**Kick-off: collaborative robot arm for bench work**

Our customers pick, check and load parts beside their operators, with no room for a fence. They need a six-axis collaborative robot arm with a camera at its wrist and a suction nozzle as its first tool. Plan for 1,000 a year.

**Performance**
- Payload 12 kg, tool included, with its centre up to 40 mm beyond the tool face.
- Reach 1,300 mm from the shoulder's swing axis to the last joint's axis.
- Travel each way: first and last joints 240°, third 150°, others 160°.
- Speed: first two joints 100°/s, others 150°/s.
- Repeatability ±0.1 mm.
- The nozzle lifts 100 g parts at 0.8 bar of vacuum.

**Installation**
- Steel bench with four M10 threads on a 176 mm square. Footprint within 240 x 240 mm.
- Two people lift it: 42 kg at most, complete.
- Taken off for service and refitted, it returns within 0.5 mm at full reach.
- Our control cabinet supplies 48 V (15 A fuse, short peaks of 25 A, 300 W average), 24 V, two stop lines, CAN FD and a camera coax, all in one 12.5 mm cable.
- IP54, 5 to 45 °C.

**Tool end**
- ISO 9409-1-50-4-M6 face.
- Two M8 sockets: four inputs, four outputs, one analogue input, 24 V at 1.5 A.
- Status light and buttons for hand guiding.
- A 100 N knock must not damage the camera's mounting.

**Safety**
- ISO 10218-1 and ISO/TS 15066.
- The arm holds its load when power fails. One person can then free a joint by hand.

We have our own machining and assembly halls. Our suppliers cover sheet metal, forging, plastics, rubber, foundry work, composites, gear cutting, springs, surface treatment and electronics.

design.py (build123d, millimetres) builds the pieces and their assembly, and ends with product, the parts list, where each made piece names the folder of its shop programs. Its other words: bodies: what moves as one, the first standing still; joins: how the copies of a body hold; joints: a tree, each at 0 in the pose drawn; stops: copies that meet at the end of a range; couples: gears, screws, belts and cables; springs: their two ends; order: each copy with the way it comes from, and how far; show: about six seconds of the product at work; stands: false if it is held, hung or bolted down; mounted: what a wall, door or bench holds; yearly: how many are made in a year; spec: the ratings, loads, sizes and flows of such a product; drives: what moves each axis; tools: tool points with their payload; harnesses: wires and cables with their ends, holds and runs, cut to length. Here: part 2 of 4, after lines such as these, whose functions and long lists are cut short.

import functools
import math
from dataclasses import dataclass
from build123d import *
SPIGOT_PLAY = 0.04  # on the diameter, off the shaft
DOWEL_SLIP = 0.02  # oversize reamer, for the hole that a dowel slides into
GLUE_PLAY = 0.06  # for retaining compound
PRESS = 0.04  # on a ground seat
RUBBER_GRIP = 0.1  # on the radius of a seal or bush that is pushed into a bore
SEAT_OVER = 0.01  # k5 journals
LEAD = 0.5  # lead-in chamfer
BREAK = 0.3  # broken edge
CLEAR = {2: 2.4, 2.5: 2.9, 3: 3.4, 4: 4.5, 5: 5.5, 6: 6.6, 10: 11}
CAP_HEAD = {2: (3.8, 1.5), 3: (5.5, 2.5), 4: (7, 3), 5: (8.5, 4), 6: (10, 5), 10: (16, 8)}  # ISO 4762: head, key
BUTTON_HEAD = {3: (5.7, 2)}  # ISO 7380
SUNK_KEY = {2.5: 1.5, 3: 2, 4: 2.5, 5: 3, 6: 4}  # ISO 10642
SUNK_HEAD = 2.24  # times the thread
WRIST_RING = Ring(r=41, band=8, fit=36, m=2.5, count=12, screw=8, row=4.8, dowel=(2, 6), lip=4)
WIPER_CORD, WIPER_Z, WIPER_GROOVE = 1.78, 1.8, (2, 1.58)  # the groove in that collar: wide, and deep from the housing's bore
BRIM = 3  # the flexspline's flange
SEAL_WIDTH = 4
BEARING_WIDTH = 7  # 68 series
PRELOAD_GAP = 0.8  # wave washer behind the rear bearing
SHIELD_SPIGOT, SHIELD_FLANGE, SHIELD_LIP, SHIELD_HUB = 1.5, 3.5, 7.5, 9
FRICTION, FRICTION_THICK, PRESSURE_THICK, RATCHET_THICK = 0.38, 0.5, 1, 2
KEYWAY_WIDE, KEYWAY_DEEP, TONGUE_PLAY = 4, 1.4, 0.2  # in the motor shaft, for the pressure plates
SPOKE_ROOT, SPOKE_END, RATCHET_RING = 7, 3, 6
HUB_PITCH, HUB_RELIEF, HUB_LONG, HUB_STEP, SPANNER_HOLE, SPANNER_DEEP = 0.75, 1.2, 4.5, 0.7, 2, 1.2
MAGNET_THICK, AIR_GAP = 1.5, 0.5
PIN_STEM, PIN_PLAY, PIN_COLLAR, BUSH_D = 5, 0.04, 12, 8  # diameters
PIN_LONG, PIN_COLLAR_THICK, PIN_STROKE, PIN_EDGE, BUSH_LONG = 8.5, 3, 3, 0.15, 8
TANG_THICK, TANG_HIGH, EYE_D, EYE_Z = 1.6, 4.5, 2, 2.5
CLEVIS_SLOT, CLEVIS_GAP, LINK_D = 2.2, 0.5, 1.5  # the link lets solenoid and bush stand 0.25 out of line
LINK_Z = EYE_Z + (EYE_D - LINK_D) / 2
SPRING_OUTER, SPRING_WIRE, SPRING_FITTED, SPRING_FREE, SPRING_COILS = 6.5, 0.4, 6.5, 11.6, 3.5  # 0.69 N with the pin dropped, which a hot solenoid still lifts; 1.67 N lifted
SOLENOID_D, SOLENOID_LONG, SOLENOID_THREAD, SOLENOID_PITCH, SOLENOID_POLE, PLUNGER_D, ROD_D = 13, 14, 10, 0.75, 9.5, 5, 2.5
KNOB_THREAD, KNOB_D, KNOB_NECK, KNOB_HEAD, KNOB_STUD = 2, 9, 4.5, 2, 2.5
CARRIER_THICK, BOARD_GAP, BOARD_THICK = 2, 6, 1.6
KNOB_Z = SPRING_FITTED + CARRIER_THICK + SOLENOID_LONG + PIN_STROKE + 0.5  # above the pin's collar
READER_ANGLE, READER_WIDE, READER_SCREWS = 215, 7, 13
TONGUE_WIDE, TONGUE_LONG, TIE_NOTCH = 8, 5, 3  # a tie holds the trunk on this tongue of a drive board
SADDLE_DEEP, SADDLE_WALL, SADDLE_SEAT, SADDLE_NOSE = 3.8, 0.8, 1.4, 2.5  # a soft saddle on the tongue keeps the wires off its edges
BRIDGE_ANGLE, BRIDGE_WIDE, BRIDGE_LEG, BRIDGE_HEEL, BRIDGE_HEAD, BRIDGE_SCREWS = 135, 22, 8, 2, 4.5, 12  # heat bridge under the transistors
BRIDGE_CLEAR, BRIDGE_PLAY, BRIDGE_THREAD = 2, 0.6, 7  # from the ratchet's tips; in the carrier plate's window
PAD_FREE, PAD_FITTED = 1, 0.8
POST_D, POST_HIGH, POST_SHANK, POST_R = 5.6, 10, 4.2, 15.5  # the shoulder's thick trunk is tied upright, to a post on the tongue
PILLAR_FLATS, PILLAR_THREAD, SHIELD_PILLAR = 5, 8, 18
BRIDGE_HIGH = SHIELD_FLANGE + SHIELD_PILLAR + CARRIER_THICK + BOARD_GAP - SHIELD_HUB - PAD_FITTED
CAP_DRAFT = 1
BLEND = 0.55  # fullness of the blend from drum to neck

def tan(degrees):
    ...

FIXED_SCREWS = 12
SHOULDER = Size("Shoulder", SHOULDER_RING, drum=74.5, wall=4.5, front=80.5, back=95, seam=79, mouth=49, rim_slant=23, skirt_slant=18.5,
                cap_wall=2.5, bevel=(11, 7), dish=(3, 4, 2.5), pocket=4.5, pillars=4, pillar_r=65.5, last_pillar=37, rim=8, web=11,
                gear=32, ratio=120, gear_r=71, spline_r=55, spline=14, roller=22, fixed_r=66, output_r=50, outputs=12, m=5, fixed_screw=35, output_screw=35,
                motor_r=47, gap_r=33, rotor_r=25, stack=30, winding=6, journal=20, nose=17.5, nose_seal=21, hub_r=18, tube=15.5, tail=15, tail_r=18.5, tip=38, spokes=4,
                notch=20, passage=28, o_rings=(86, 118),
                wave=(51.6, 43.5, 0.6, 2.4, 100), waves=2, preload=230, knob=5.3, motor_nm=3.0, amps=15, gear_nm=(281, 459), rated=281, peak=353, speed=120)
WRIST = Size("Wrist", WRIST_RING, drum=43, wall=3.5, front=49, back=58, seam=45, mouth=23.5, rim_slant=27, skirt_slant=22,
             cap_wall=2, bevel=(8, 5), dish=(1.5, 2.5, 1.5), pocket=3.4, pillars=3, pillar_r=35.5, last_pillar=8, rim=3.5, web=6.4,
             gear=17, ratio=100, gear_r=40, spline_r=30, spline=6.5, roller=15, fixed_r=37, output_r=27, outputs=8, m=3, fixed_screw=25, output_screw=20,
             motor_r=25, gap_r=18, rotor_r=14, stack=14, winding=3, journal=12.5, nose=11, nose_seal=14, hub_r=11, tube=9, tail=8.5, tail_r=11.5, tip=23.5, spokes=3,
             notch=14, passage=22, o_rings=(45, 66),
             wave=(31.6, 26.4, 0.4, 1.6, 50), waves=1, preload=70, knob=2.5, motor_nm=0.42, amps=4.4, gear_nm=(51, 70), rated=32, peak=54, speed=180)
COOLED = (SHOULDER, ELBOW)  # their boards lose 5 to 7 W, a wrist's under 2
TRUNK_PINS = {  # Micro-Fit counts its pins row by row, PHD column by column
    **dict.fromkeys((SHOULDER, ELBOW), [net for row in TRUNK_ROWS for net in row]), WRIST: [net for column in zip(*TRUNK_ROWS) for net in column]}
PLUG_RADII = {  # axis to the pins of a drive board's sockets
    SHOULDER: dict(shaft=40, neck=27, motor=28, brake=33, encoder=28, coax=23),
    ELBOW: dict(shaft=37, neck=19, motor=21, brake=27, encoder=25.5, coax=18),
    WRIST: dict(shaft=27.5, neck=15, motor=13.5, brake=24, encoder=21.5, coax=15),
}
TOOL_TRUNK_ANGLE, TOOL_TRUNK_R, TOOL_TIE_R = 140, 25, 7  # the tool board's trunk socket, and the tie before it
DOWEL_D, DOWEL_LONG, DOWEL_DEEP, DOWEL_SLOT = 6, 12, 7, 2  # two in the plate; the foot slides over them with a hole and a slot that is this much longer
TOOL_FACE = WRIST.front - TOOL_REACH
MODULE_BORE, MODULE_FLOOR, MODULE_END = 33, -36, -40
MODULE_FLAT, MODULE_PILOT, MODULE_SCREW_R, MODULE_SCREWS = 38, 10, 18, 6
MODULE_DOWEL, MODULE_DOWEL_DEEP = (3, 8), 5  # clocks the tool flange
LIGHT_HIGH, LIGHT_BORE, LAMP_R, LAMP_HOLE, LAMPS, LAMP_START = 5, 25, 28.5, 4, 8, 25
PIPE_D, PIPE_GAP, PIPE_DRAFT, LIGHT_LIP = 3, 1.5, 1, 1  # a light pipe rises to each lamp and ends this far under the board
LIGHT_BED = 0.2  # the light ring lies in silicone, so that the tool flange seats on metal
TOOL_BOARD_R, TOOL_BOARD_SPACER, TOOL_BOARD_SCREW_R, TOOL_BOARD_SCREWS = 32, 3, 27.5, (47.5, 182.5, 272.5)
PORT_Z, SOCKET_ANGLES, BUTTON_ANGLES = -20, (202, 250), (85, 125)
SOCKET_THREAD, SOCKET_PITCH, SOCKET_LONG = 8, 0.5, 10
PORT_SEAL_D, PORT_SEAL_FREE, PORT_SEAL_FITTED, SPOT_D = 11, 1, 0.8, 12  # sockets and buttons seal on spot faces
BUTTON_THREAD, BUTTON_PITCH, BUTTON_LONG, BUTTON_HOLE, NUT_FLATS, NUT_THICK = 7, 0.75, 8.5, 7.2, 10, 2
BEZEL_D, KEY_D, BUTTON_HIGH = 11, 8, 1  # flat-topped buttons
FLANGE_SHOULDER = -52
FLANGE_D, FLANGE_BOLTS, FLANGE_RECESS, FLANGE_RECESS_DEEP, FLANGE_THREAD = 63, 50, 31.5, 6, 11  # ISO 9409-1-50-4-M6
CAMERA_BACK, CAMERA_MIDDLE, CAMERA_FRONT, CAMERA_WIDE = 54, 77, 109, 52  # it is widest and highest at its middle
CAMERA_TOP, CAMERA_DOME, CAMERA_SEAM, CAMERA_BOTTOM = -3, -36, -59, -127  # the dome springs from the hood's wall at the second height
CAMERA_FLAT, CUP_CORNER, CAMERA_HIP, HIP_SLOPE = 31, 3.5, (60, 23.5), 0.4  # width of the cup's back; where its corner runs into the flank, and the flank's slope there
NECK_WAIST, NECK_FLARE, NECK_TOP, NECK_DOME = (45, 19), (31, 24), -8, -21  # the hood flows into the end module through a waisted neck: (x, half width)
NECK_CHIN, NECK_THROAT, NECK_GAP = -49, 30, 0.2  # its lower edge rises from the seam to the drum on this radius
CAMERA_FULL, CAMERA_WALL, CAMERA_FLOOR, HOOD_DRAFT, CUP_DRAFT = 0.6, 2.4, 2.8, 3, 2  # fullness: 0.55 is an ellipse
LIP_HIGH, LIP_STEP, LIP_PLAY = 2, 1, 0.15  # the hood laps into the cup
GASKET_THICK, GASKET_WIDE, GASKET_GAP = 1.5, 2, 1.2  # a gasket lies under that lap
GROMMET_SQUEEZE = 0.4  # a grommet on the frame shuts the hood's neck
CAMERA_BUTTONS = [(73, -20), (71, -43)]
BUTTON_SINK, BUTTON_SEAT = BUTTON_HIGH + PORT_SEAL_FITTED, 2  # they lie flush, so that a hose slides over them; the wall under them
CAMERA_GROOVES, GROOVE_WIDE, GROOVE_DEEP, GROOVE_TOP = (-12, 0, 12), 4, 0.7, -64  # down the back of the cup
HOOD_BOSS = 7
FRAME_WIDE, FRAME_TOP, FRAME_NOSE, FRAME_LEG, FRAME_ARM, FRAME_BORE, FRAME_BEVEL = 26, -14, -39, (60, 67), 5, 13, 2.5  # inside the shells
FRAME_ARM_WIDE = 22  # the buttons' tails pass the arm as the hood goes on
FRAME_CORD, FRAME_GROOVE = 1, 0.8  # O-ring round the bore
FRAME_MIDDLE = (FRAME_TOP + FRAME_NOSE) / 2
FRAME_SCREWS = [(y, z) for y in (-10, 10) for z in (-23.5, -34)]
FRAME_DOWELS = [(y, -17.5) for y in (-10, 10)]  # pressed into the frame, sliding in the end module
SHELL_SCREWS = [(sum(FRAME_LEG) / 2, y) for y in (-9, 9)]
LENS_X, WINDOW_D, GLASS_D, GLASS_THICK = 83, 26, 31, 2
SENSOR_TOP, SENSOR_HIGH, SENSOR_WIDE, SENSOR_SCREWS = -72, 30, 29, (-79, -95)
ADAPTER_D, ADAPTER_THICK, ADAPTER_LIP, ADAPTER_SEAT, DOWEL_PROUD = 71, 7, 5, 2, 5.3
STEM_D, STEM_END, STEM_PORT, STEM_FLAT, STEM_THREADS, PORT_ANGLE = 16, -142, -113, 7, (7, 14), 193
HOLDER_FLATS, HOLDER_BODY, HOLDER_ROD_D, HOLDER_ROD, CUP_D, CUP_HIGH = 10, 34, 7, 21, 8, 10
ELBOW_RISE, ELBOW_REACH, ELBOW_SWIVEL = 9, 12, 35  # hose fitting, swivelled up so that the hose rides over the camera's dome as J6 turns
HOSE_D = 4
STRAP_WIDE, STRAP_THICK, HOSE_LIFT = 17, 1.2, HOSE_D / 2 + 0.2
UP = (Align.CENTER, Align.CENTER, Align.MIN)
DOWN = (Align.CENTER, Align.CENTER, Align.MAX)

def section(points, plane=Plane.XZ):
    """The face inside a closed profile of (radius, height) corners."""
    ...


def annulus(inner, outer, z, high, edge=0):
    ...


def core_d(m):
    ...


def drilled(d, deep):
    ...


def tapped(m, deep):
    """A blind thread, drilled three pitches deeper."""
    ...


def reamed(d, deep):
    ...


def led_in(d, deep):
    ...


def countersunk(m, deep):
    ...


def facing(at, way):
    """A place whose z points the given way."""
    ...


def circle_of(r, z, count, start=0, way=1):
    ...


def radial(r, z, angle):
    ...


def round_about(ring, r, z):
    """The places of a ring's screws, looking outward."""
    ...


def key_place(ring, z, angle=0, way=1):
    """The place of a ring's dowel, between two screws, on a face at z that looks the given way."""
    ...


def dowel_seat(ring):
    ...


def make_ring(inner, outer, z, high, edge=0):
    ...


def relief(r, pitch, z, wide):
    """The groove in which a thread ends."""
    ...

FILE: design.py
def shaft_profile(s, stock=0):
    """Nose for seal and wave generator, front journal, collar and seat for the rotor, rear journal, thread for the encoder hub."""
    bore, start, shoulder = s.tube + 0.5, 0.5 - SEAL_WIDTH, s.journal + 1
    nose, journal = s.nose + PRESS / 2 + stock, s.journal + SEAT_OVER / 2 + stock
    rotor, front = s.rotor_r - GLUE_PLAY / 2, s.bearing_z + BEARING_WIDTH
    return [(bore, start), (nose, start, LEAD), (nose, s.spline + 1), (journal, s.spline + 1, LEAD), (journal, front), (shoulder, front), (shoulder, front + 1),
            (s.rotor_r + 1, front + 1), (s.rotor_r + 1, s.stack_z - 1), (rotor, s.stack_z - 1), (rotor, s.stack_z + s.stack + 1.5, BREAK if s is not WRIST else 0),
            (shoulder, s.stack_z + s.stack + 1.5), (shoulder, s.rear_z), (journal, s.rear_z), (journal, s.hub_z, BREAK), (s.hub_r, s.hub_z),
            (s.hub_r, s.shaft_end, LEAD), (bore, s.shaft_end)]


def shaft_relief(s):
    return relief(s.hub_r, HUB_PITCH, s.hub_z, HUB_RELIEF)


def make_motor_shaft(s):
    with BuildPart() as shaft:
        revolve(section(shaft_profile(s)), Axis.Z)
        revolve(section(shaft_relief(s)), Axis.Z, mode=Mode.SUBTRACT)
        with BuildSketch(Plane.YZ.offset(s.journal - KEYWAY_DEEP)):
            with Locations((0, (s.pressure_zs[0] + s.shaft_end) / 2)):
                SlotCenterToCenter(s.shaft_end - s.pressure_zs[0], KEYWAY_WIDE, rotation=90)
        extrude(amount=2 * KEYWAY_DEEP, mode=Mode.SUBTRACT)
    return shaft.part


def shield_profile(s):
    spigot, hub, lip, recess = s.motor_r - SPIGOT_PLAY / 2, min(s.pin_r + BUSH_D, s.pillar_r - 3.3), s.journal + 3, s.disc_r
    flange, back, floor = s.shield_z + SHIELD_FLANGE, s.shield_z + SHIELD_HUB, s.collar_z + PRELOAD_GAP
    return [(s.bearing_r, s.rear_z, LEAD), (spigot, s.rear_z, BREAK), (spigot, s.shield_z), (s.plate_r, s.shield_z, BREAK), (s.plate_r, flange, BREAK),
            (hub, flange), (hub, back, BREAK), (recess, back, BREAK), (recess, s.shield_z + SHIELD_LIP), (lip, s.shield_z + SHIELD_LIP), (lip, floor), (s.bearing_r, floor)]


def cable_ways(s):
    """Ways past the plates, as angle and width: for the through cable toward the neck, for the motor leads a quarter turn on."""
    return (0, s.passage), (90, s.notch)


def cable_notches(s):
    with BuildSketch(mode=Mode.PRIVATE) as notches:
        for angle, wide in cable_ways(s):
            with PolarLocations(s.notch_r + 15, 1, angle):
                RectangleRounded(30, wide, 4.5)
    return notches.sketch


def bridge_place(s, z=0):
    """The middle of the heat bridge's foot, on the end shield's hub."""
    return Rot(0, 0, BRIDGE_ANGLE) * Pos(s.tip + BRIDGE_CLEAR + BRIDGE_LEG / 2, 0, s.shield_z + SHIELD_HUB + z)


def bridge_screws(place):
    return [place * Pos(0, side * BRIDGE_SCREWS / 2) for side in (-1, 1)]


BRIDGE_MIDDLE = BRIDGE_LEG / 2 + BRIDGE_HEEL - BRIDGE_WIDE / 2  # of its square head


def bridge_profile():
    leg, heel, toe, under = BRIDGE_LEG / 2, BRIDGE_MIDDLE + BRIDGE_WIDE / 2, BRIDGE_MIDDLE - BRIDGE_WIDE / 2, BRIDGE_HIGH - BRIDGE_HEAD
    return [(x, z, -LEAD) for x, z in ((-leg, 0), (leg, 0), (leg, under), (heel, under), (heel, BRIDGE_HIGH), (toe, BRIDGE_HIGH), (toe, under), (-leg, under))]


def make_heat_bridge():
    """It leads the power stage's heat from a pad under the board, through the carrier plate's window, into the end shield and the casting."""
    with BuildPart() as bridge:
        extrude(section(bridge_profile()), BRIDGE_WIDE / 2, both=True)
        with Locations(bridge_screws(Pos(0, 0, BRIDGE_HIGH))):
            countersunk(3, BRIDGE_HIGH)
    return bridge.part


def make_thermal_pad():
    """Drawn free."""
    with BuildPart() as pad:
        with Locations((BRIDGE_MIDDLE, 0)):
            Box(BRIDGE_WIDE, BRIDGE_WIDE, PAD_FREE, align=UP)
    return pad.part


def make_end_shield(s):
    notches = Pos(0, 0, s.shield_z) * cable_notches(s)
    with BuildPart() as shield:
        revolve(section(shield_profile(s)), Axis.Z)
        extrude(notches, SHIELD_FLANGE + BREAK, mode=Mode.SUBTRACT)
        with Locations(circle_of(s.pillar_r, s.shield_z + SHIELD_FLANGE, s.pillars, s.pillar_start)):
            drilled(CLEAR[3], SHIELD_FLANGE)
        with Locations((0, -s.pin_r, s.shield_z + SHIELD_HUB)):
            drilled(BUSH_D, SHIELD_HUB + SHIELD_SPIGOT)  # for the catch pin's bush
        if s in COOLED:
            with Locations(bridge_screws(bridge_place(s))):
                tapped(3, BRIDGE_THREAD)
    return shield.part


def collar_profile(s):
    bore, r = s.journal + 0.05, s.journal + 1.9
    return [(bore, s.collar_z, BREAK), (r, s.collar_z, BREAK), (r, s.pressure_zs[0]), (bore, s.pressure_zs[0])]


def make_thrust_collar(s):
    """It stands on the rear bearing's inner ring and carries the brake's stack."""
    with BuildPart() as collar:
        revolve(section(collar_profile(s)), Axis.Z)
    return collar.part


def make_pressure_plate(s):
    """A friction washer is bonded to it, and its tongue slides in the shaft's keyway."""
    with BuildPart() as plate:
        with BuildSketch():
            Circle(s.friction_rs[1] + 0.5)
            Circle(s.journal + TONGUE_PLAY / 2, mode=Mode.SUBTRACT)
            with Locations((s.journal, 0)):
                Rectangle(2 * (KEYWAY_DEEP - TONGUE_PLAY), KEYWAY_WIDE - TONGUE_PLAY)
        extrude(amount=PRESSURE_THICK)
    return plate.part


def make_friction_washer(s):
    return make_ring(*s.friction_rs, 0, FRICTION_THICK)


def make_ratchet(s):
    """A light star whose ring and spokes spring. Caught at full speed, its own spin (0.36 J at the shoulder) strikes the pin with under 2 kN."""
    ring = s.friction_rs[1]
    spoke = [(s.journal, SPOKE_ROOT / 2), (ring - 1, SPOKE_ROOT / 2), (s.tip, SPOKE_END / 2)]
    with BuildPart() as ratchet:
        with BuildSketch() as star:
            with PolarLocations(0, s.spokes):
                Polygon(*[(x, -y) for x, y in spoke], *spoke[::-1], align=None)
            Circle(ring)
            fillet(star.vertices().filter_by(lambda v: math.hypot(v.X, v.Y) < ring + 1), round(0.7 * (s.tip - ring)))
            fillet(star.vertices().filter_by(lambda v: math.hypot(v.X, v.Y) > s.tip), 1)
            Circle(s.journal + 0.15, mode=Mode.SUBTRACT)
        extrude(amount=RATCHET_THICK)
    return ratchet.part


def hub_profile(s, bore):
    boss, under = s.wave[1] / 2 - 0.2, s.wave_zs[-1] + s.wave[3]
    pilot, step = s.track_r - GLUE_PLAY / 2, s.shaft_end - HUB_STEP
    return [(bore, s.hub_z), (boss, s.hub_z, BREAK), (boss, under), (s.disc_r, under, BREAK), (s.disc_r, step), (pilot, step), (pilot, s.shaft_end, 0.2), (bore, s.shaft_end)]


def spanner_places(s):
    return circle_of((s.hub_r + s.track_r) / 2, s.shaft_end, 2)


def make_encoder_hub(s):
    """Screwed against the shaft's shoulder, it centres the wave washers and sets their height, and so the brake's slip torque."""
    with BuildPart() as hub:
        revolve(section(hub_profile(s, s.hub_r)), Axis.Z)
        with Locations(spanner_places(s)):
            drilled(SPANNER_HOLE, SPANNER_DEEP)
    return hub.part


def pin_profile(stock=0):
    """z = 0 is the top of the collar. After the stroke the collar lies on the bush, and the ratchet meets it 1.5 above that."""
    stem, collar, tang, under = (PIN_STEM - PIN_PLAY) / 2 + stock, PIN_COLLAR / 2, PLUNGER_D / 2, -PIN_COLLAR_THICK
    return [(0, under - PIN_LONG), (stem, under - PIN_LONG, LEAD), (stem, under, -LEAD), (collar, under, PIN_EDGE), (collar, 0, BREAK),
            (tang, 0), (tang, TANG_HIGH, BREAK), (0, TANG_HIGH)]


EYE_PLACE = facing((TANG_THICK / 2, 0, EYE_Z), (1, 0, 0))
LINK_PLACE = facing((-PLUNGER_D / 2, 0, LINK_Z), (1, 0, 0))


def make_catch_pin():
    with BuildPart() as pin:
        revolve(section(pin_profile()), Axis.Z)
        with GridLocations(TANG_THICK + PLUNGER_D, 0, 2, 1):  # a tang for the plunger's clevis
            Box(PLUNGER_D, PLUNGER_D, TANG_HIGH, align=UP, mode=Mode.SUBTRACT)
        with Locations(EYE_PLACE):
            drilled(EYE_D, TANG_THICK)
    return pin.part


def make_catch_spring():
    return make_ring(SPRING_OUTER / 2 - SPRING_WIRE, SPRING_OUTER / 2, 0, SPRING_FITTED)


def reader_places(s, z):
    return [Rot(0, 0, READER_ANGLE) * Pos(s.reader_r, side * READER_SCREWS / 2, z) for side in (-1, 1)]


def tie_post_place(s, z):
    """The trunk is tied to a post beside its cable way."""
    return [Pos(s.notch_r - 2.5, 0, z)]


def carrier_outline(s, stock=0):
    """The cable tube's bearing centres the plate, and with it the read head."""
    notches = cable_notches(s)
    with BuildSketch(mode=Mode.PRIVATE) as plate:
        Circle(s.plate_r + 0.2)
        Circle(s.tail_r - stock, mode=Mode.SUBTRACT)
        add(notches, mode=Mode.SUBTRACT)
        with PolarLocations(s.track_r, 1, READER_ANGLE):
            Rectangle(READER_WIDE + 0.4, READER_WIDE + 0.4, mode=Mode.SUBTRACT)  # window for the read head
        if s in COOLED:
            with Locations(bridge_place(s, -s.shield_z - SHIELD_HUB)):
                RectangleRounded(BRIDGE_LEG + BRIDGE_PLAY, BRIDGE_WIDE + BRIDGE_PLAY, LEAD, mode=Mode.SUBTRACT)
        with PolarLocations(s.pillar_r, s.pillars, s.pillar_start):
            Circle(CLEAR[3] / 2, mode=Mode.SUBTRACT)
    return plate.sketch


def make_carrier_plate(s):
    outline = carrier_outline(s)
    with BuildPart() as plate:
        extrude(outline, CARRIER_THICK)
        Cone(s.tail_r + BREAK, s.tail_r, BREAK, align=UP, mode=Mode.SUBTRACT)
        with Locations((0, -s.pin_r, CARRIER_THICK)):
            drilled(SOLENOID_THREAD, CARRIER_THICK)
        with Locations(reader_places(s, CARRIER_THICK) + tie_post_place(s, CARRIER_THICK)):
            drilled(2, CARRIER_THICK)
    return plate.part


def board_outline(s):
    notches = cable_notches(s)
    with BuildSketch(mode=Mode.PRIVATE) as board:
        Circle(s.plate_r + 0.3)
        Circle(s.eye_r, mode=Mode.SUBTRACT)
        with Locations((s.eye_r if s is SHOULDER else -s.eye_r, 0)):
            RectangleRounded(2 * TONGUE_LONG, TONGUE_WIDE, 1)
        if s is SHOULDER:
            with Locations((POST_R, 0)):
                Circle(POST_SHANK / 2, mode=Mode.SUBTRACT)
        else:
            with Locations([(-s.tie_r, side * TONGUE_WIDE / 2) for side in (-1, 1)]):
                Circle(TIE_NOTCH / 2, mode=Mode.SUBTRACT)
        add(notches, mode=Mode.SUBTRACT)
        with Locations((0, -s.pin_r)):
            Circle(SOLENOID_D / 2 + 1, mode=Mode.SUBTRACT)
        with PolarLocations(s.disc_r + 13, 1, READER_ANGLE):
            RectangleRounded(5, 11, 2, mode=Mode.SUBTRACT)  # the read head's plug comes up here
        with PolarLocations(s.pillar_r, s.pillars, s.pillar_start):
            Circle(1.6, mode=Mode.SUBTRACT)
    return board.sketch


def make_drive_board(s):
    outline, radii = board_outline(s), PLUG_RADII[s]
    if s is WRIST:  # pegs of the Nano-Fit socket
        peg, pegs = 1.7, [(x, radii["motor"] + 7.18) for x in (-2.5, 2.5)]
    else:  # pegs of the Micro-Fit sockets
        across = 0.75 * len(TRUNK_PINS[s]) - 3.65
        peg, pegs = 3, [(x + 5.82, y) for x in (-radii["shaft"], radii["neck"]) for y in (-across, across)]
    with BuildPart() as board:
        extrude(outline, BOARD_THICK)
        with Locations([(x, y, BOARD_THICK) for x, y in pegs]):
            drilled(peg, BOARD_THICK)
    return board.part


def saddle_body():
    """z runs along the tongue, toward the joint's axis; the trunk lies on the side toward +x."""
    under, seat, nose = -BOARD_THICK / 2 - SADDLE_WALL, BOARD_THICK / 2 + SADDLE_SEAT, SADDLE_DEEP + SADDLE_WALL
    half, lean = TONGUE_WIDE / 2 + SADDLE_WALL, nose * tan(CAP_DRAFT)
    with BuildPart() as body:
        extrude(section([(under, 0), (seat, 0), (seat - lean, nose, -SADDLE_NOSE), (under + lean, nose, -SADDLE_WALL)]), TONGUE_WIDE, both=True)
        extrude(section([(-half, 0), (half, 0), (half - lean, nose), (lean - half, nose)], Plane.YZ), TONGUE_WIDE, both=True, mode=Mode.INTERSECT)
    return body.part


def saddle_pocket():
    with BuildPart() as pocket:
        with BuildSketch():
            Rectangle(BOARD_THICK - RUBBER_GRIP, TONGUE_WIDE - RUBBER_GRIP)
        extrude(amount=SADDLE_DEEP, taper=CAP_DRAFT)
    return pocket.part


def make_trunk_saddle():
    body, pocket = saddle_body(), saddle_pocket()
    with BuildPart() as saddle:
        add(body)
        add(pocket, mode=Mode.SUBTRACT)
    return saddle.part


# ================================================================ bought parts of a joint
def race(s, play):
    """The vee in which the crossed rollers run."""
    r, z = s.spline_r + 1.5 + play, s.spline + 1 + s.roller / 2
    return [(r, s.spline + 1), (r, z - 2.5), (r + 2.5, z), (r, z + 2.5)]


def make_gear_outer_ring(s):
    vee, r = race(s, 0.05), s.gear_r - SPIGOT_PLAY / 2
    with BuildPart() as ring:
        revolve(section([*vee, (vee[0][0], s.seat - BRIM), (r, s.seat - BRIM), (r, s.spline + 1)]), Axis.Z)
        with Locations(circle_of(s.fixed_r, s.seat, FIXED_SCREWS, s.fixed_start)):
            drilled(CLEAR[s.m], s.seat)
    return ring.part


def make_gear_inner_ring(s):
    vee, back = race(s, 0), s.seat - BRIM - 0.5
    with BuildPart() as ring:
        revolve(section([(s.pitch_r + 1, s.spline), (s.spline_r, s.spline), *vee, (vee[0][0], back), (s.pitch_r + 1, back)]), Axis.Z)
        with Locations(circle_of(s.output_r, s.spline, s.outputs, 0, -1)):
            drilled(s.m, 3 * s.m)
    return ring.part


def make_circular_spline(s):
    with BuildPart() as spline:
        revolve(section(annulus(s.pitch_r + 0.1, s.spline_r - SPIGOT_PLAY / 2, 0, s.spline, LEAD)), Axis.Z)
        with Locations(circle_of(s.output_r, s.spline, s.outputs)):
            drilled(CLEAR[s.m], s.spline)
    return spline.part


def make_flexspline(s):
    bore, r, brim, skin = s.pitch_r - 0.7, s.gear_r - SPIGOT_PLAY / 2, s.spline_r + 2.5, s.seat - 1
    with BuildPart() as hat:
        revolve(section([(bore, 0.5), (s.pitch_r, 0.5), (s.pitch_r, skin - 0.7), (brim, skin - 0.7), (brim, s.seat - BRIM), (r, s.seat - BRIM),
                         (r, s.seat, LEAD), (brim, s.seat), (brim, skin), (bore, skin)]), Axis.Z)
        with Locations(circle_of(s.fixed_r, s.seat, FIXED_SCREWS, s.fixed_start)):
            drilled(CLEAR[s.m], BRIM)
    return hat.part


def make_wave_generator(s):
    return make_ring(s.nose, s.pitch_r - 0.8, 0.5, s.spline + 0.5, BREAK)


def make_stator(s):
    """The lamination stack with its potted end windings."""
    r, a, b = s.motor_r - GLUE_PLAY / 2, s.stack_z, s.stack_z + s.stack
    inner, outer = s.gap_r + 0.8, s.motor_r - 1.7
    with BuildPart() as stator:
        revolve(section([(s.gap_r, a), (inner, a), (inner, a - s.winding, 1), (outer, a - s.winding, 1), (outer, a), (r, a), (r, b), (outer, b),
                         (outer, b + s.winding, LEAD), (inner, b + s.winding, 1), (inner, b), (s.gap_r, b)]), Axis.Z)
        with Locations(circle_of(s.gap_r, a, 18)):
            Box(1.4, 1.2, s.stack, align=UP, mode=Mode.SUBTRACT)  # slot mouths
    return stator.part


def make_rotor(s):
    with BuildPart() as rotor:
        revolve(section(annulus(s.rotor_r, s.gap_r - 0.6, s.stack_z - 1, s.stack + 2, BREAK)), Axis.Z)
        with Locations(circle_of(s.gap_r, s.stack_z - 1, 16)):
            Box(4, 0.6, s.stack + 2, align=UP, mode=Mode.SUBTRACT)  # between the magnets
    return rotor.part


def make_bearing_ring(bore, outside, wide, outer):
    """The row of balls is a ridge on the inner ring, which runs in the outer ring's groove."""
    third = (outside - bore) / 3
    seat, r = (outside, bore + third + 0.03) if outer else (bore, bore + third)
    with BuildPart() as ring:
        revolve(section([(seat, 0, 0.15 * third), (r, 0), (r, wide / 2 - third), (r + 1.2 * third, wide / 2, -third / 2), (r, wide / 2 + third), (r, wide),
                         (seat, wide, 0.15 * third)]), Axis.Z)
    return ring.part


def make_wave_washer(s):
    outside, inside, sheet, high, _ = s.wave
    rise, turns = (high - sheet) / 2, [math.radians(a) for a in range(0, 360, 10)]
    edges = [Edge.make_spline([(d / 2 * math.cos(a), d / 2 * math.sin(a), rise + rise * math.cos(3 * a)) for a in turns], periodic=True) for d in (inside, outside)]
    with BuildPart() as washer:
        extrude(Face.make_surface_from_curves(*edges), sheet, dir=(0, 0, 1))
    return washer.part


def make_output_encoder_ring(s):
    under, boss, r = s.shaft_end + AIR_GAP, s.tail + 1, s.track_r - AIR_GAP
    with BuildPart() as ring:
        revolve(section([(s.tail, under), (r, under), (r, s.magnet_z), (boss, s.magnet_z), (boss, s.tail_z), (s.tail, s.tail_z)]), Axis.Z)
    return ring.part


def make_lip_seal(shaft, bore):
    with BuildPart() as seal:
        revolve(section([(shaft + 0.8, 0), (bore + RUBBER_GRIP, 0, BREAK), (bore + RUBBER_GRIP, SEAL_WIDTH), (bore - 1, SEAL_WIDTH), (bore - 1, 1), (shaft + 1.5, 1),
                         (shaft + 1, SEAL_WIDTH - 0.5), (shaft, SEAL_WIDTH - 0.5), (shaft, SEAL_WIDTH - 1.3)]), Axis.Z)
    return seal.part


def make_wiper_ring(s):
    """An X-ring, drawn free: it lies in the flange's groove, and two of its lips run in the housing's bore."""
    half, waist, lip = WIPER_CORD / 2, 0.38 * WIPER_CORD, 0.2 * WIPER_CORD
    side = [Vector(half, -half), Vector(half, -lip), Vector(waist, 0), Vector(half, lip)]
    middle = Vector(s.gear_r - WIPER_GROOVE[1] + half, WIPER_Z)
    outline = [middle + p.rotate(Axis.Z, turn) for turn in range(0, 360, 90) for p in side]
    with BuildPart() as ring:
        revolve(section([(p.X, p.Y, 0 if k % len(side) else lip) for k, p in enumerate(outline)]), Axis.Z)
    return ring.part


def make_pin_bush():
    with BuildPart() as bush:
        revolve(section([(PIN_STEM / 2, -BUSH_LONG), (BUSH_D / 2, -BUSH_LONG, LEAD), (BUSH_D / 2, 0), (PIN_STEM / 2, 0, 0.6)]), Axis.Z)
    return bush.part


def make_solenoid():
    """z = 0 is the face of its threaded nose. Drawn pulled in."""
    bore, way, top = PLUNGER_D / 2 + 0.05, ROD_D / 2 + 0.1, CARRIER_THICK + SOLENOID_LONG
    with BuildPart() as solenoid:
        revolve(section([(bore, 0), (SOLENOID_THREAD / 2, 0), (SOLENOID_THREAD / 2, CARRIER_THICK), (SOLENOID_D / 2, CARRIER_THICK), (SOLENOID_D / 2, top, LEAD),
                         (way, top), (way, SOLENOID_POLE), (bore, SOLENOID_POLE)]), Axis.Z)
    return solenoid.part


def make_plunger():
    """z = 0 as for the catch pin. A clevis below; above, a rod through the solenoid's back for the release knob."""
    with BuildPart() as plunger:
        with Locations((0, 0, CLEVIS_GAP)):
            for d, top in ((PLUNGER_D, SPRING_FITTED + SOLENOID_POLE), (ROD_D, KNOB_Z), (KNOB_THREAD, KNOB_Z + KNOB_STUD)):
                Cylinder(d / 2, top - CLEVIS_GAP, align=UP)
            Box(CLEVIS_SLOT, PLUNGER_D, TANG_HIGH + CLEVIS_GAP, align=UP, mode=Mode.SUBTRACT)
        with Locations(LINK_PLACE):
            Cylinder(LINK_D / 2, PLUNGER_D, align=UP, mode=Mode.SUBTRACT)
    return plunger.part


def make_release_knob(s):
    """With the cap off and the link held, it is pulled to free the joint without power; let go, the brake falls in again."""
    with BuildPart() as knob:
        revolve(section([(KNOB_THREAD / 2, 0), (KNOB_NECK / 2, 0), (KNOB_NECK / 2, s.knob - KNOB_HEAD), (KNOB_D / 2, s.knob - KNOB_HEAD, BREAK),
                         (KNOB_D / 2, s.knob, BREAK), (KNOB_THREAD / 2, s.knob)]), Axis.Z)
    return knob.part


def make_read_head(s):
    """z = 0 lies on the carrier plate; the sensors reach down through its window."""
    with BuildPart() as head:
        with Locations((s.reader_r - 1, 0, 0)):
            Box(12, READER_SCREWS + 5, 2, align=UP)
        with Locations((s.track_r, 0, 0)):
            Box(READER_WIDE, READER_WIDE, s.carrier_z + CARRIER_THICK - s.magnet_z - AIR_GAP, align=DOWN)
        with Locations([(s.reader_r, side * READER_SCREWS / 2, 2) for side in (-1, 1)]):
            drilled(CLEAR[2], 2)
    return head.part


def make_cable_guard(s):
    bore, brim, thick = s.way_r, s.tail - 0.4, 0.5
    with BuildPart() as guard:
        revolve(section([(bore - thick, -3), (bore + RUBBER_GRIP, -3, BREAK), (bore + RUBBER_GRIP, 0), (brim, 0), (brim, thick), (bore - thick, thick, -0.8)]), Axis.Z)
    return guard.part


# ================================================================ end module, camera and tool
MODULE_PROFILE = [(MODULE_PILOT, MODULE_END, LEAD), (WRIST_RING.r, MODULE_END), (WRIST_RING.r, WRIST.out_end), (WRIST_RING.floor, WRIST.out_end),
                  (WRIST_RING.floor, WRIST.out_face), (WRIST_RING.fit, WRIST.out_face, LEAD), (WRIST_RING.fit, WRIST.out_end - 0.5),
                  (MODULE_BORE, WRIST.out_end - 0.5), (MODULE_BORE, MODULE_FLOOR), (MODULE_PILOT, MODULE_FLOOR)]
LIGHT_FOOT = MODULE_END - LIGHT_HIGH
LIGHT_EDGE = LIGHT_FOOT + LIGHT_BED
TOOL_FLANGE_PROFILE = [(0, TOOL_FACE + FLANGE_RECESS_DEEP), (FLANGE_RECESS / 2, TOOL_FACE + FLANGE_RECESS_DEEP), (FLANGE_RECESS / 2, TOOL_FACE, LEAD),
                       ((FLANGE_D - SPIGOT_PLAY) / 2, TOOL_FACE, LEAD), ((FLANGE_D - SPIGOT_PLAY) / 2, FLANGE_SHOULDER), (WRIST_RING.r, FLANGE_SHOULDER, 3),
                       (WRIST_RING.r, LIGHT_FOOT, BREAK), (LIGHT_BORE - 0.2, LIGHT_FOOT), (LIGHT_BORE - 0.2, MODULE_END, LEAD),
                       (MODULE_PILOT - SPIGOT_PLAY / 2, MODULE_END), (MODULE_PILOT - SPIGOT_PLAY / 2, MODULE_FLOOR - 1, LEAD), (0, MODULE_FLOOR - 1)]
PRISM_TOP = MODULE_END - LIGHT_LIP
PRISM_FOOT = PRISM_TOP - PIPE_D
LIGHT_PROFILE = [(LIGHT_BORE, MODULE_END), (LIGHT_BORE + 0.05, PRISM_TOP), (LAMP_R - PIPE_D / 2, PRISM_TOP), (LAMP_R + PIPE_D / 2, PRISM_FOOT),
                 (WRIST_RING.r - 2.7, PRISM_FOOT, -LEAD), (WRIST_RING.r - 2.6, LIGHT_EDGE), (WRIST_RING.r, LIGHT_EDGE), (WRIST_RING.r - 0.1, MODULE_END)]
ADAPTER_FACE = TOOL_FACE - ADAPTER_THICK
STEM_TOP = ADAPTER_FACE + ADAPTER_SEAT
ADAPTER_PROFILE = [(0, STEM_TOP), (STEM_D / 2 + 0.1, STEM_TOP), (STEM_D / 2 + 0.1, ADAPTER_FACE, BREAK), (ADAPTER_D / 2, ADAPTER_FACE, 1),
                   (ADAPTER_D / 2, TOOL_FACE + ADAPTER_LIP, LEAD), (FLANGE_D / 2, TOOL_FACE + ADAPTER_LIP, LEAD), (FLANGE_D / 2, TOOL_FACE), (0, TOOL_FACE)]
STEM_PROFILE = [(0, STEM_END), (STEM_D / 2, STEM_END, 1), (STEM_D / 2, STEM_TOP, LEAD), (0, STEM_TOP)]
STEM_AIRWAY = STEM_PORT - STEM_END + 4

TOOL_BOARD_Z = MODULE_FLOOR + TOOL_BOARD_SPACER
SOCKET_PLACES = [radial(WRIST_RING.r, PORT_Z, a) for a in SOCKET_ANGLES]
BUTTON_PLACES = [radial(WRIST_RING.r, PORT_Z, a) for a in BUTTON_ANGLES]
MODULE_KEY = circle_of(MODULE_SCREW_R, MODULE_END, 1, 180 / MODULE_SCREWS)[0]
FRAME_MOUTH = radial(MODULE_FLAT, FRAME_MIDDLE, 0)
PORT_PLACE = Plane((STEM_FLAT, 0, STEM_PORT), (0, 1, 0), (1, 0, 0)).location
FITTING_PLACE = PORT_PLACE * Rot(0, 0, ELBOW_SWIVEL)


def tool_board_places(z):
    return [Rot(0, 0, a) * Pos(TOOL_BOARD_SCREW_R, 0, z) for a in TOOL_BOARD_SCREWS]


def frame_places(x):
    return [facing((x, y, z), (1, 0, 0)) for y, z in FRAME_SCREWS]


def frame_keys(way):
    """The dowels of the camera's frame, on the flat."""
    return [facing((MODULE_FLAT, y, z), (way, 0, 0)) for y, z in FRAME_DOWELS]


FRAME_KEY_HOLE = MODULE_DOWEL[1] - MODULE_DOWEL_DEEP + BREAK


def make_end_module():
    with BuildPart() as body:
        revolve(section(MODULE_PROFILE), Axis.Z)
        with Locations((MODULE_FLAT, 0, FRAME_TOP + 0.5)):  # flat for the camera
            Box(10, 40, 40, align=(Align.MIN, Align.CENTER, Align.MAX), mode=Mode.SUBTRACT)
        with Locations(round_about(WRIST_RING, WRIST_RING.floor, WRIST.out_face - WRIST_RING.row)):
            countersunk(WRIST_RING.m, 5)
        with Locations(key_place(WRIST_RING, WRIST.out_face)):
            dowel_seat(WRIST_RING)
        with Locations(MODULE_KEY):
            Cylinder((MODULE_DOWEL[0] + DOWEL_SLIP) / 2, MODULE_FLOOR - MODULE_END, align=UP, mode=Mode.SUBTRACT)
        with Locations(circle_of(MODULE_SCREW_R, MODULE_FLOOR, MODULE_SCREWS)):
            countersunk(4, 5)
        with Locations(circle_of(LAMP_R, MODULE_FLOOR, LAMPS, LAMP_START)):
            drilled(LAMP_HOLE, 5)
        with Locations(tool_board_places(MODULE_FLOOR)):
            drilled(3, 5)
        with Locations(frame_places(MODULE_FLAT)):
            drilled(3, 8)
        with Locations(frame_keys(1)):
            led_in(MODULE_DOWEL[0] + DOWEL_SLIP, FRAME_KEY_HOLE)
        with Locations(FRAME_MOUTH):
            drilled(FRAME_BORE, 8)
        with Locations(SOCKET_PLACES + BUTTON_PLACES):
            drilled(SPOT_D, PORT_SEAL_FITTED)
        with Locations(SOCKET_PLACES):
            drilled(SOCKET_THREAD, 10)
        with Locations(BUTTON_PLACES):
            drilled(BUTTON_THREAD, 10)
    return body.part


def make_light_ring(profile=LIGHT_PROFILE):
    """Each pipe takes a lamp's light down to a polished 45 degree cone, which throws it out to the rim by total reflection."""
    high = TOOL_BOARD_Z - PIPE_GAP - MODULE_END
    with BuildPart() as ring:
        revolve(section(profile), Axis.Z)
        with Locations(circle_of(LAMP_R, MODULE_END, LAMPS, LAMP_START)):
            Cone(PIPE_D / 2 + high * tan(PIPE_DRAFT), PIPE_D / 2, high, align=UP)
    return ring.part


def make_tool_flange():
    with BuildPart() as flange:
        revolve(section(TOOL_FLANGE_PROFILE), Axis.Z)
        with Locations(circle_of(FLANGE_BOLTS / 2, TOOL_FACE, 4, 45, -1)):
            tapped(6, FLANGE_THREAD)
        with Locations(circle_of(FLANGE_BOLTS / 2, TOOL_FACE, 1, 0, -1)):
            reamed(DOWEL_D, DOWEL_DEEP)
        with Locations(circle_of(MODULE_SCREW_R, MODULE_END, MODULE_SCREWS)):
            tapped(4, FLANGE_THREAD)
        with Locations(MODULE_KEY):
            reamed(MODULE_DOWEL[0], MODULE_DOWEL_DEEP)
    return flange.part


def tool_board_outline():
    with BuildSketch(mode=Mode.PRIVATE) as board:
        Circle(TOOL_BOARD_R)
        with Locations(tool_board_places(0)):
            Circle(1.6, mode=Mode.SUBTRACT)
        with Locations((TOOL_BOARD_R, 0)):
            Rectangle(5, 40, mode=Mode.SUBTRACT)  # clears the camera's screws
        with Locations([Rot(0, 0, TOOL_TRUNK_ANGLE) * Pos(TOOL_TIE_R, side * TIE_NOTCH) for side in (-1, 1)]):
            SlotOverall(TIE_NOTCH + 1.5, 2, mode=Mode.SUBTRACT)  # for the trunk's tie
    return board.sketch


def make_tool_board():
    outline = tool_board_outline()
    with BuildPart() as board:
        extrude(outline, BOARD_THICK)
    return board.part


FRAME_FOOT = CAMERA_BOTTOM + CAMERA_FLOOR
FRAME_PROFILE = [(MODULE_FLAT, FRAME_TOP), (MODULE_FLAT, FRAME_NOSE), (FRAME_LEG[0], FRAME_NOSE), (FRAME_LEG[0], FRAME_FOOT), (FRAME_LEG[1], FRAME_FOOT),
                 (FRAME_LEG[1], FRAME_TOP - FRAME_ARM), (CAMERA_MIDDLE + FRAME_ARM, FRAME_TOP - FRAME_ARM), (CAMERA_MIDDLE + FRAME_ARM, FRAME_TOP)]
SENSOR_PLACES = [facing((FRAME_LEG[0], 0, z), (-1, 0, 0)) for z in SENSOR_SCREWS]


def make_camera_frame():
    """A neck to the end module, a leg for the camera and an arm for the upper shell."""
    with BuildPart() as frame:
        extrude(section(FRAME_PROFILE), FRAME_WIDE / 2, both=True)
        chamfer(frame.edges().filter_by(Axis.X).group_by(Axis.Z)[-1], FRAME_BEVEL)
        with BuildSketch(Plane.YZ.offset(FRAME_LEG[1])):
            with Locations((0, FRAME_TOP)):
                Rectangle(2 * FRAME_WIDE, 4 * FRAME_ARM)
                Rectangle(FRAME_ARM_WIDE, 4 * FRAME_ARM, mode=Mode.SUBTRACT)
        extrude(amount=FRAME_WIDE, mode=Mode.SUBTRACT)
        with Locations(frame_places(FRAME_LEG[1])):
            drilled(CLEAR[3], FRAME_LEG[1] - MODULE_FLAT)
        with Locations(radial(FRAME_LEG[1], FRAME_MIDDLE, 0)):
            drilled(FRAME_BORE, FRAME_LEG[1] - MODULE_FLAT)
        with Locations(FRAME_MOUTH):
            Cylinder(FRAME_BORE / 2 + FRAME_CORD, FRAME_GROOVE, align=UP, mode=Mode.SUBTRACT)
        with Locations(frame_keys(-1)):
            led_in(MODULE_DOWEL[0], MODULE_DOWEL_DEEP)
        with Locations(SENSOR_PLACES):
            countersunk(3, 8)
        with Locations((CAMERA_MIDDLE, 0, FRAME_TOP)):
            drilled(3, 6)
        with Locations([facing((x, y, FRAME_FOOT), (0, 0, -1)) for x, y in SHELL_SCREWS]):
            tapped(3, 8)
    return frame.part


def flank(a, b):
    """The four poles of a smooth stretch between two stations (x, half width, top, foot of the dome, and the slopes of these three)."""
    third = (b[0] - a[0]) / 3
    return [a[:4], *(tuple(v + step * slope for v, slope in zip(end[:4], (1, *end[4]))) for end, step in ((a, third), (b, -third))), b[:4]]


FLARE = (*NECK_FLARE, NECK_TOP, NECK_DOME, (-2 * HIP_SLOPE, 0, 0))
WAIST = (*NECK_WAIST, NECK_TOP, NECK_DOME, (0, 0, 0))
HIP = (*CAMERA_HIP, (NECK_TOP + CAMERA_TOP) / 2, (NECK_DOME + CAMERA_DOME) / 2, (HIP_SLOPE, 0.3, -0.7))
CROWN = (CAMERA_MIDDLE, CAMERA_WIDE / 2, CAMERA_TOP, CAMERA_DOME, (0, 0, 0))
NOSE_POLES = [(CAMERA_MIDDLE + CAMERA_FULL * (CAMERA_FRONT - CAMERA_MIDDLE), *CROWN[1:4]),
              (CAMERA_FRONT, CAMERA_FULL * CAMERA_WIDE / 2, CAMERA_DOME + BLEND * (CAMERA_TOP - CAMERA_DOME), CAMERA_DOME), (CAMERA_FRONT, 0, CAMERA_DOME, CAMERA_DOME)]
HOOD_POLES = [*flank(FLARE, WAIST)[:3], *flank(WAIST, HIP)[:3], *flank(HIP, CROWN), *NOSE_POLES]
CUP_POLES = [(CAMERA_BACK, CAMERA_FLAT / 2), (CAMERA_BACK, CAMERA_FLAT / 2 + CUP_CORNER), (CAMERA_HIP[0] - CUP_CORNER, CAMERA_HIP[1] - CUP_CORNER * HIP_SLOPE),
             *flank(HIP, CROWN), *NOSE_POLES]


def inward(poles):
    """The way in which each pole moves when the outline shrinks by 1 all round."""
    legs = [Vector(b[1] - a[1], a[0] - b[0]).normalized() for a, b in zip(poles, poles[1:])]
    return [(a + b) / (1 + a.dot(b)) for a, b in zip(legs[:1] + legs, legs + legs[-1:])]


def level(poles, z, less, draft):
    """The poles of the outline at a height: drafted from the seam, and smaller all round by less."""
    return [Vector(*pole[:2], z) + way * (less + (z - CAMERA_SEAM) * tan(draft)) for pole, way in zip(poles, inward(poles))]


def shell_solid(rows):
    """A solid, symmetric about y = 0: a ruled wall between the first two rows of poles, and cubic arches through the rest. Flat faces shut what these leave open."""
    bands = [band for band in (rows[:2], rows[1:]) if len(band) > 1]
    patches = [Face.make_bezier_surface([[(p.X, side * p.Y, p.Z) for p in row[k:k + 4]] for row in band])
               for band in bands for k in range(0, len(rows[0]) - 1, 3) for side in (1, -1)]
    lids, back = [], [Edge.make_bezier(*((row[0].X, side * row[0].Y, row[0].Z) for row in band)) for band in bands for side in (1, -1)]
    for row in (rows[0], rows[-1]):
        if row[0].Y:
            back.append(Edge.make_line(row[0], (row[0].X, -row[0].Y, row[0].Z)))
            lids.append([back[-1], *(Edge.make_bezier(*((p.X, side * p.Y, p.Z) for p in row[k:k + 4])) for k in range(0, len(row) - 1, 3) for side in (1, -1))])
    return Solid(Shell([*patches, *(Face(Wire(edges)) for edges in (*lids, back))])).fix()


def hood_skin(wall=0, foot=CAMERA_SEAM):
    """Drafted walls under arches that run from the neck over the crown, and close at the nose."""
    ways = [Vector(0, 1 / inward(HOOD_POLES)[0].Y), *inward(HOOD_POLES)[1:]]  # the first arch stays flat
    feet, arches = [], []
    for (x, half, top, dome), way in zip(HOOD_POLES, ways):
        low, spring = (Vector(x, half, z) + way * (wall + (z - CAMERA_SEAM) * tan(HOOD_DRAFT)) for z in (foot, dome))
        rise = (top - dome) * (1 - wall / (CAMERA_TOP - CAMERA_DOME)) if x == CAMERA_FRONT else top - dome - wall
        feet.append(low)
        arches.append([Vector(spring.X, spring.Y * across, dome + rise * up) for across, up in ((1, 0), (1, CAMERA_FULL), (CAMERA_FULL, 1), (0, 1))])
    return shell_solid([feet, *zip(*arches)])


def cup_prism(top, bottom, less, draft=CUP_DRAFT):
    return shell_solid([level(CUP_POLES, z, less, -draft) for z in (bottom, top)])


def on_hood(x, z):
    """A place on the hood's near flank, looking outward."""
    at, out = hood_skin().find_intersection_points(Axis((x, -CAMERA_WIDE, z), (0, 1, 0)))[0]
    return Plane(at, Vector(0, 0, 1).cross(out), out).location


SHELL_BUTTON_PLACES = [on_hood(x, z) * Pos(0, 0, -BUTTON_SINK) for x, z in CAMERA_BUTTONS]
HOOD_BUTTON_PLACES = [place * Pos(0, 0, PORT_SEAL_FITTED) for place in SHELL_BUTTON_PLACES]
NUT_PLACES = [place * Pos(0, 0, -BUTTON_SEAT - NUT_THICK) for place in SHELL_BUTTON_PLACES]
HOOD_CROWN = CAMERA_TOP - 0.1
LIP_FOOT = CAMERA_SEAM - LIP_HIGH
GASKET_FOOT = LIP_FOOT - GASKET_GAP


def hood_throat():
    """What lies under the neck's lower edge."""
    start = NECK_FLARE[0] - 1
    with BuildPart() as throat:
        with BuildSketch(Plane.XZ):
            with BuildLine():
                Polyline((start, NECK_CHIN), (0, NECK_CHIN), (0, GASKET_FOOT), (CAMERA_BACK, GASKET_FOOT), (CAMERA_BACK, CAMERA_SEAM))
                RadiusArc((start, NECK_CHIN), (CAMERA_BACK, CAMERA_SEAM), NECK_THROAT)
            make_face()
        extrude(amount=2 * CAMERA_WIDE, both=True)
    return throat.part


def hood_outside():
    skin, throat, r = hood_skin(), hood_throat(), WRIST_RING.r + NECK_GAP
    with BuildPart() as outside:
        add(skin)
        add(throat, mode=Mode.SUBTRACT)
        with Locations(Pos(0, 0, CAMERA_SEAM) * Rot(0, 0, 180)):  # the neck's end fits the drum
            Cone(r, r + LEAD, CAMERA_TOP - CAMERA_SEAM - 1, align=UP, mode=Mode.SUBTRACT)
    return outside.part


def hood_room():
    inside, high = hood_skin(CAMERA_WALL, GASKET_FOOT), CAMERA_TOP - FRAME_TOP
    with BuildPart() as room:
        add(inside)
        with Locations([place * Pos(0, 0, -BUTTON_SEAT) for place in SHELL_BUTTON_PLACES]):  # flats for the buttons' nuts
            Box(2 * SPOT_D, 4 * SPOT_D, SPOT_D, align=UP, mode=Mode.SUBTRACT)
        with Locations((CAMERA_MIDDLE, 0, FRAME_TOP)):  # cored boss for the screw
            Cone(HOOD_BOSS / 2, HOOD_BOSS / 2 + high * tan(CAP_DRAFT), high, align=UP, mode=Mode.SUBTRACT)
            Cone(CLEAR[3] / 2 + high * tan(CAP_DRAFT), CLEAR[3] / 2 + 0.05, high - CAMERA_FLOOR, align=UP)
    return room.part


def hood_lip():
    """Solid; the hood's room hollows it."""
    plug = cup_prism(CAMERA_SEAM, LIP_FOOT, LIP_STEP + LIP_PLAY)
    with BuildPart() as lip:
        add(plug)
        split(bisect_by=Plane.YZ.offset(FRAME_LEG[0] + LIP_PLAY), keep=Keep.TOP)
    return lip.part


def make_camera_hood():
    outside, room, lip = hood_outside(), hood_room(), hood_lip()
    with BuildPart() as hood:
        add(outside)
        add(lip)
        add(room, mode=Mode.SUBTRACT)
        with Locations((CAMERA_MIDDLE, 0, HOOD_CROWN)):
            countersunk(3, 7)
        with Locations(SHELL_BUTTON_PLACES):
            Cylinder(SPOT_D / 2, 2 * BUTTON_SINK, align=UP, mode=Mode.SUBTRACT)
            drilled(BUTTON_HOLE, 2 * CAMERA_WALL)
    return hood.part


def cup_outside():
    skin, half = cup_prism(CAMERA_SEAM, CAMERA_BOTTOM, 0), GROOVE_WIDE / 2
    back = Pos(CAMERA_BACK, 0, CAMERA_SEAM) * Rot(0, -CUP_DRAFT, 0) * Pos(0, 0, GROOVE_TOP - CAMERA_SEAM)
    with BuildPart() as outside:
        add(skin)
        chamfer(outside.faces().sort_by(Axis.Z)[0].edges(), 1)
        with BuildSketch(back):
            with Locations([(0, y) for y in CAMERA_GROOVES]):
                Polygon((-1, -half - 1), (GROOVE_DEEP, GROOVE_DEEP - half), (GROOVE_DEEP, half - GROOVE_DEEP), (-1, half + 1), align=None)
        extrude(amount=CAMERA_BOTTOM - CAMERA_SEAM, mode=Mode.SUBTRACT)
        with Locations([facing((x, y, CAMERA_BOTTOM), (0, 0, -1)) for x, y in SHELL_SCREWS]):
            countersunk(3, CAMERA_FLOOR)
        with Locations((LENS_X, 0, CAMERA_BOTTOM)):
            Cone(WINDOW_D / 2 + 0.5, WINDOW_D / 2, CAMERA_FLOOR, align=UP, mode=Mode.SUBTRACT)
    return outside.part


def cup_room():
    inside, rebate = cup_prism(CAMERA_SEAM, FRAME_FOOT, CAMERA_WALL), cup_prism(CAMERA_SEAM, GASKET_FOOT, LIP_STEP)
    with BuildPart() as room:
        add(inside)
        fillet(room.faces().sort_by(Axis.Z)[0].edges(), CAMERA_WALL / 2)
        add(rebate)
    return room.part


def make_camera_cup():
    outside, room = cup_outside(), cup_room()
    with BuildPart() as cup:
        add(outside)
        add(room, mode=Mode.SUBTRACT)
    return cup.part


def make_camera_gasket():
    """Drawn free."""
    outer, inner = (cup_prism(GASKET_FOOT + GASKET_THICK, GASKET_FOOT, LIP_STEP + LIP_PLAY + less, 0) for less in (0, GASKET_WIDE))
    with BuildPart() as gasket:
        add(outer)
        add(inner, mode=Mode.SUBTRACT)
    return gasket.part


def grommet_window():
    """It grips the frame's neck, and widens toward the leg."""
    half, top, low = FRAME_WIDE / 2 - GROMMET_SQUEEZE, FRAME_TOP - GROMMET_SQUEEZE, FRAME_NOSE + GROMMET_SQUEEZE
    with BuildPart() as window:
        extrude(section([(-half, low), (half, low), (half, top, FRAME_BEVEL), (-half, top, FRAME_BEVEL)], Plane.YZ.offset(FRAME_LEG[0])),
                FRAME_LEG[0] - CAMERA_BACK, dir=(-1, 0, 0), taper=CAP_DRAFT)
    return window.part


def make_camera_grommet():
    """Drawn free: it lies against the frame's leg, the hood comes down on its arch, and its foot carries the hood's lip on round the cup's back."""
    arch, window = hood_skin(CAMERA_WALL - GROMMET_SQUEEZE, CAMERA_SEAM - GROMMET_SQUEEZE), grommet_window()
    foot = cup_prism(CAMERA_SEAM - GROMMET_SQUEEZE, LIP_FOOT, CAMERA_WALL - 2 * LIP_PLAY)
    with BuildPart() as grommet:
        add(arch)
        add(foot)
        split(bisect_by=Plane.YZ.offset(CAMERA_BACK), keep=Keep.TOP)
        split(bisect_by=Plane.YZ.offset(FRAME_LEG[0]), keep=Keep.BOTTOM)
        add(window, mode=Mode.SUBTRACT)
    return grommet.part


def make_o_ring(bore, cord):
    with BuildPart() as ring:
        Torus((bore + cord) / 2, cord / 2)
    return ring.part


def make_port_seal(bore):
    return make_ring(bore / 2, PORT_SEAL_D / 2, -PORT_SEAL_FITTED, PORT_SEAL_FREE)


def make_camera():
    with BuildPart() as camera:
        with Locations((LENS_X, 0, SENSOR_TOP)):
            Box(2 * (LENS_X - FRAME_LEG[1]), SENSOR_WIDE, SENSOR_HIGH, align=DOWN)
            Cylinder(8, SENSOR_TOP - FRAME_FOOT - GLASS_THICK - 2, align=DOWN)  # lens
        with Locations([facing((FRAME_LEG[1], 0, z), (-1, 0, 0)) for z in SENSOR_SCREWS]):
            drilled(3, 6.5)
    return camera.part


def make_socket():
    with BuildPart() as socket:
        revolve(section([(0, -SOCKET_LONG), (SOCKET_THREAD / 2, -SOCKET_LONG), (SOCKET_THREAD / 2, 0), (5.5, 0), (5.5, 1), (SOCKET_THREAD / 2, 1),
                         (SOCKET_THREAD / 2, 4), (2.8, 4), (2.8, -3), (0, -3)]), Axis.Z)
    return socket.part


def make_socket_cap():
    with BuildPart() as cap:
        with BuildSketch(Plane.XY.offset(1)):
            RegularPolygon(5.5, 6, major_radius=False)
        extrude(amount=4.5)
        chamfer(cap.edges().group_by(Axis.Z)[-1], LEAD)
        Cylinder(SOCKET_THREAD / 2, 4.5, align=UP, mode=Mode.SUBTRACT)
    return cap.part


def make_button():
    with BuildPart() as button:
        revolve(section([(0, -BUTTON_LONG), (BUTTON_THREAD / 2, -BUTTON_LONG), (BUTTON_THREAD / 2, 0), (BEZEL_D / 2, 0), (BEZEL_D / 2, BUTTON_HIGH, 0.3),
                         (KEY_D / 2 + 0.3, BUTTON_HIGH), (KEY_D / 2, BUTTON_HIGH - LEAD), (KEY_D / 2 - 0.3, BUTTON_HIGH), (0, BUTTON_HIGH)]), Axis.Z)
    return button.part


def make_button_nut():
    with BuildPart() as nut:
        with BuildSketch():
            RegularPolygon(NUT_FLATS / 2, 6, major_radius=False)
            Circle(BUTTON_THREAD / 2, mode=Mode.SUBTRACT)
        extrude(amount=NUT_THICK)
    return nut.part


def make_tool_adapter():
    with BuildPart() as adapter:
        revolve(section(ADAPTER_PROFILE), Axis.Z)
        with Locations(circle_of(FLANGE_BOLTS / 2, TOOL_FACE, 4, 45)):
            drilled(CLEAR[6], ADAPTER_THICK)
        with Locations((FLANGE_BOLTS / 2, 0, TOOL_FACE)):
            drilled(DOWEL_D + 0.2, DOWEL_PROUD + 0.5)  # blind, so that the dowel is captive
        with Locations((0, 0, TOOL_FACE)):
            countersunk(6, ADAPTER_THICK)
    return adapter.part


def make_nozzle_stem():
    with BuildPart() as stem:
        revolve(section(STEM_PROFILE), Axis.Z)
        with Locations((0, 0, STEM_TOP)):
            tapped(6, STEM_THREADS[1])
        with Locations(facing((0, 0, STEM_END), (0, 0, -1))):
            drilled(5, STEM_THREADS[0])
            drilled(core_d(5), STEM_AIRWAY)
        with Locations(PORT_PLACE):
            Box(STEM_D, 12, 2, align=UP, mode=Mode.SUBTRACT)  # flat for the fitting's seal
            drilled(5, STEM_FLAT - 1.5)
            drilled(core_d(5), STEM_FLAT)
    return stem.part


def make_cup_holder():
    with BuildPart() as holder:
        with BuildSketch():
            RegularPolygon(HOLDER_FLATS / 2, 6, major_radius=False)
        extrude(amount=-HOLDER_BODY)
        Cylinder(HOLDER_ROD_D / 2, HOLDER_BODY + HOLDER_ROD, align=DOWN)
        Cylinder(2.5, 5, align=UP)
        Cylinder(1.25, 3 * (HOLDER_BODY + HOLDER_ROD), mode=Mode.SUBTRACT)
        with Locations(facing((0, 0, -HOLDER_BODY - HOLDER_ROD), (0, 0, -1))):
            drilled(5, 5)
    return holder.part


def make_suction_cup():
    with BuildPart() as cup:
        revolve(section([(1, 4), (2.5, 4), (2.5, 0), (CUP_D / 2, 0, LEAD), (CUP_D / 2, -5, 1), (2.2, -7), (CUP_D / 2, -CUP_HIGH), (CUP_D / 2 - 0.6, -CUP_HIGH), (1, -7.5)]), Axis.Z)
    return cup.part


def make_hose_fitting():
    with BuildPart() as fitting:
        with BuildSketch():
            RegularPolygon(4, 6, major_radius=False)
        extrude(amount=3)
        Cylinder(2.5, 4, align=DOWN)
        Cylinder(3.5, ELBOW_RISE, align=UP)
        with Locations(facing((ELBOW_REACH, 0, ELBOW_RISE), (1, 0, 0))):
            Cylinder(4.5, ELBOW_REACH + 5, align=DOWN)
            drilled(HOSE_D, ELBOW_REACH - 2)
            drilled(2.4, ELBOW_REACH + 1)
        with Locations((0, 0, ELBOW_RISE)):
            drilled(2.5, ELBOW_RISE + 4)
    return fitting.part


def make_strap(r):
    """A hook-and-loop strap round a tube and the hose that lies on it toward +x."""
    hose = r + HOSE_LIFT
    lean = math.acos((r - HOSE_D / 2) / hose)
    with BuildPart() as strap:
        with BuildSketch():
            for more, mode in ((STRAP_THICK, Mode.ADD), (0, Mode.SUBTRACT)):
                big, small = r + more, HOSE_D / 2 + more
                a, b = (big * math.cos(lean), big * math.sin(lean)), (hose + small * math.cos(lean), small * math.sin(lean))
                with BuildLine():
                    ThreePointArc(a, (-big, 0), (a[0], -a[1]))
                    ThreePointArc(b, (hose + small, 0), (b[0], -b[1]))
                    Line(a, b)
                    Line((a[0], -a[1]), (b[0], -b[1]))
                make_face(mode=mode)
        extrude(amount=STRAP_WIDE / 2, both=True)
    return strap.part


# ================================================================ fasteners
def key_socket(flats, z, deep):
    corner = flats / math.sqrt(3)
    hexagon = Wire.make_polygon([(corner * math.cos(k * math.pi / 3), corner * math.sin(k * math.pi / 3), z) for k in range(6)])
    extrude(Face(hexagon), deep, dir=(0, 0, -1), mode=Mode.SUBTRACT)


@functools.cache
def make_cap_screw(m, long):
    head, key = CAP_HEAD[m]
    with BuildPart() as screw:
        Cylinder(head / 2, m, align=UP)
        Cylinder(m / 2, long, align=DOWN)
        key_socket(key, m, 0.55 * m)
    return screw.part


@functools.cache
def make_sunk_screw(m, long):
    head = SUNK_HEAD * m / 2
    with BuildPart() as screw:
        revolve(section([(0, -long), (m / 2, -long), (m / 2, m / 2 - head), (head, 0), (0, 0)]), Axis.Z)
        key_socket(SUNK_KEY[m], 0, 0.45 * m)
    return screw.part


@functools.cache
def make_button_screw(m, long):
    head, key = BUTTON_HEAD[m]
    with BuildPart() as screw:
        revolve(section([(0, -long), (m / 2, -long), (m / 2, 0), (head / 2, 0), (head / 2, 0.55 * m, -0.45 * m), (0, 0.55 * m)]), Axis.Z)
        key_socket(key, 0.55 * m, 0.35 * m)
    return screw.part


@functools.cache
def make_pillar(high, stud):
    """A hexagon M3 standoff, male below and female above."""
    with BuildPart() as pillar:
        with BuildSketch():
            RegularPolygon(PILLAR_FLATS / 2, 6, major_radius=False, rotation=30)
        extrude(amount=high)
        Cylinder(1.5, stud, align=DOWN)
        with Locations((0, 0, high)):
            drilled(3, min(high - 1, 7))
    return pillar.part
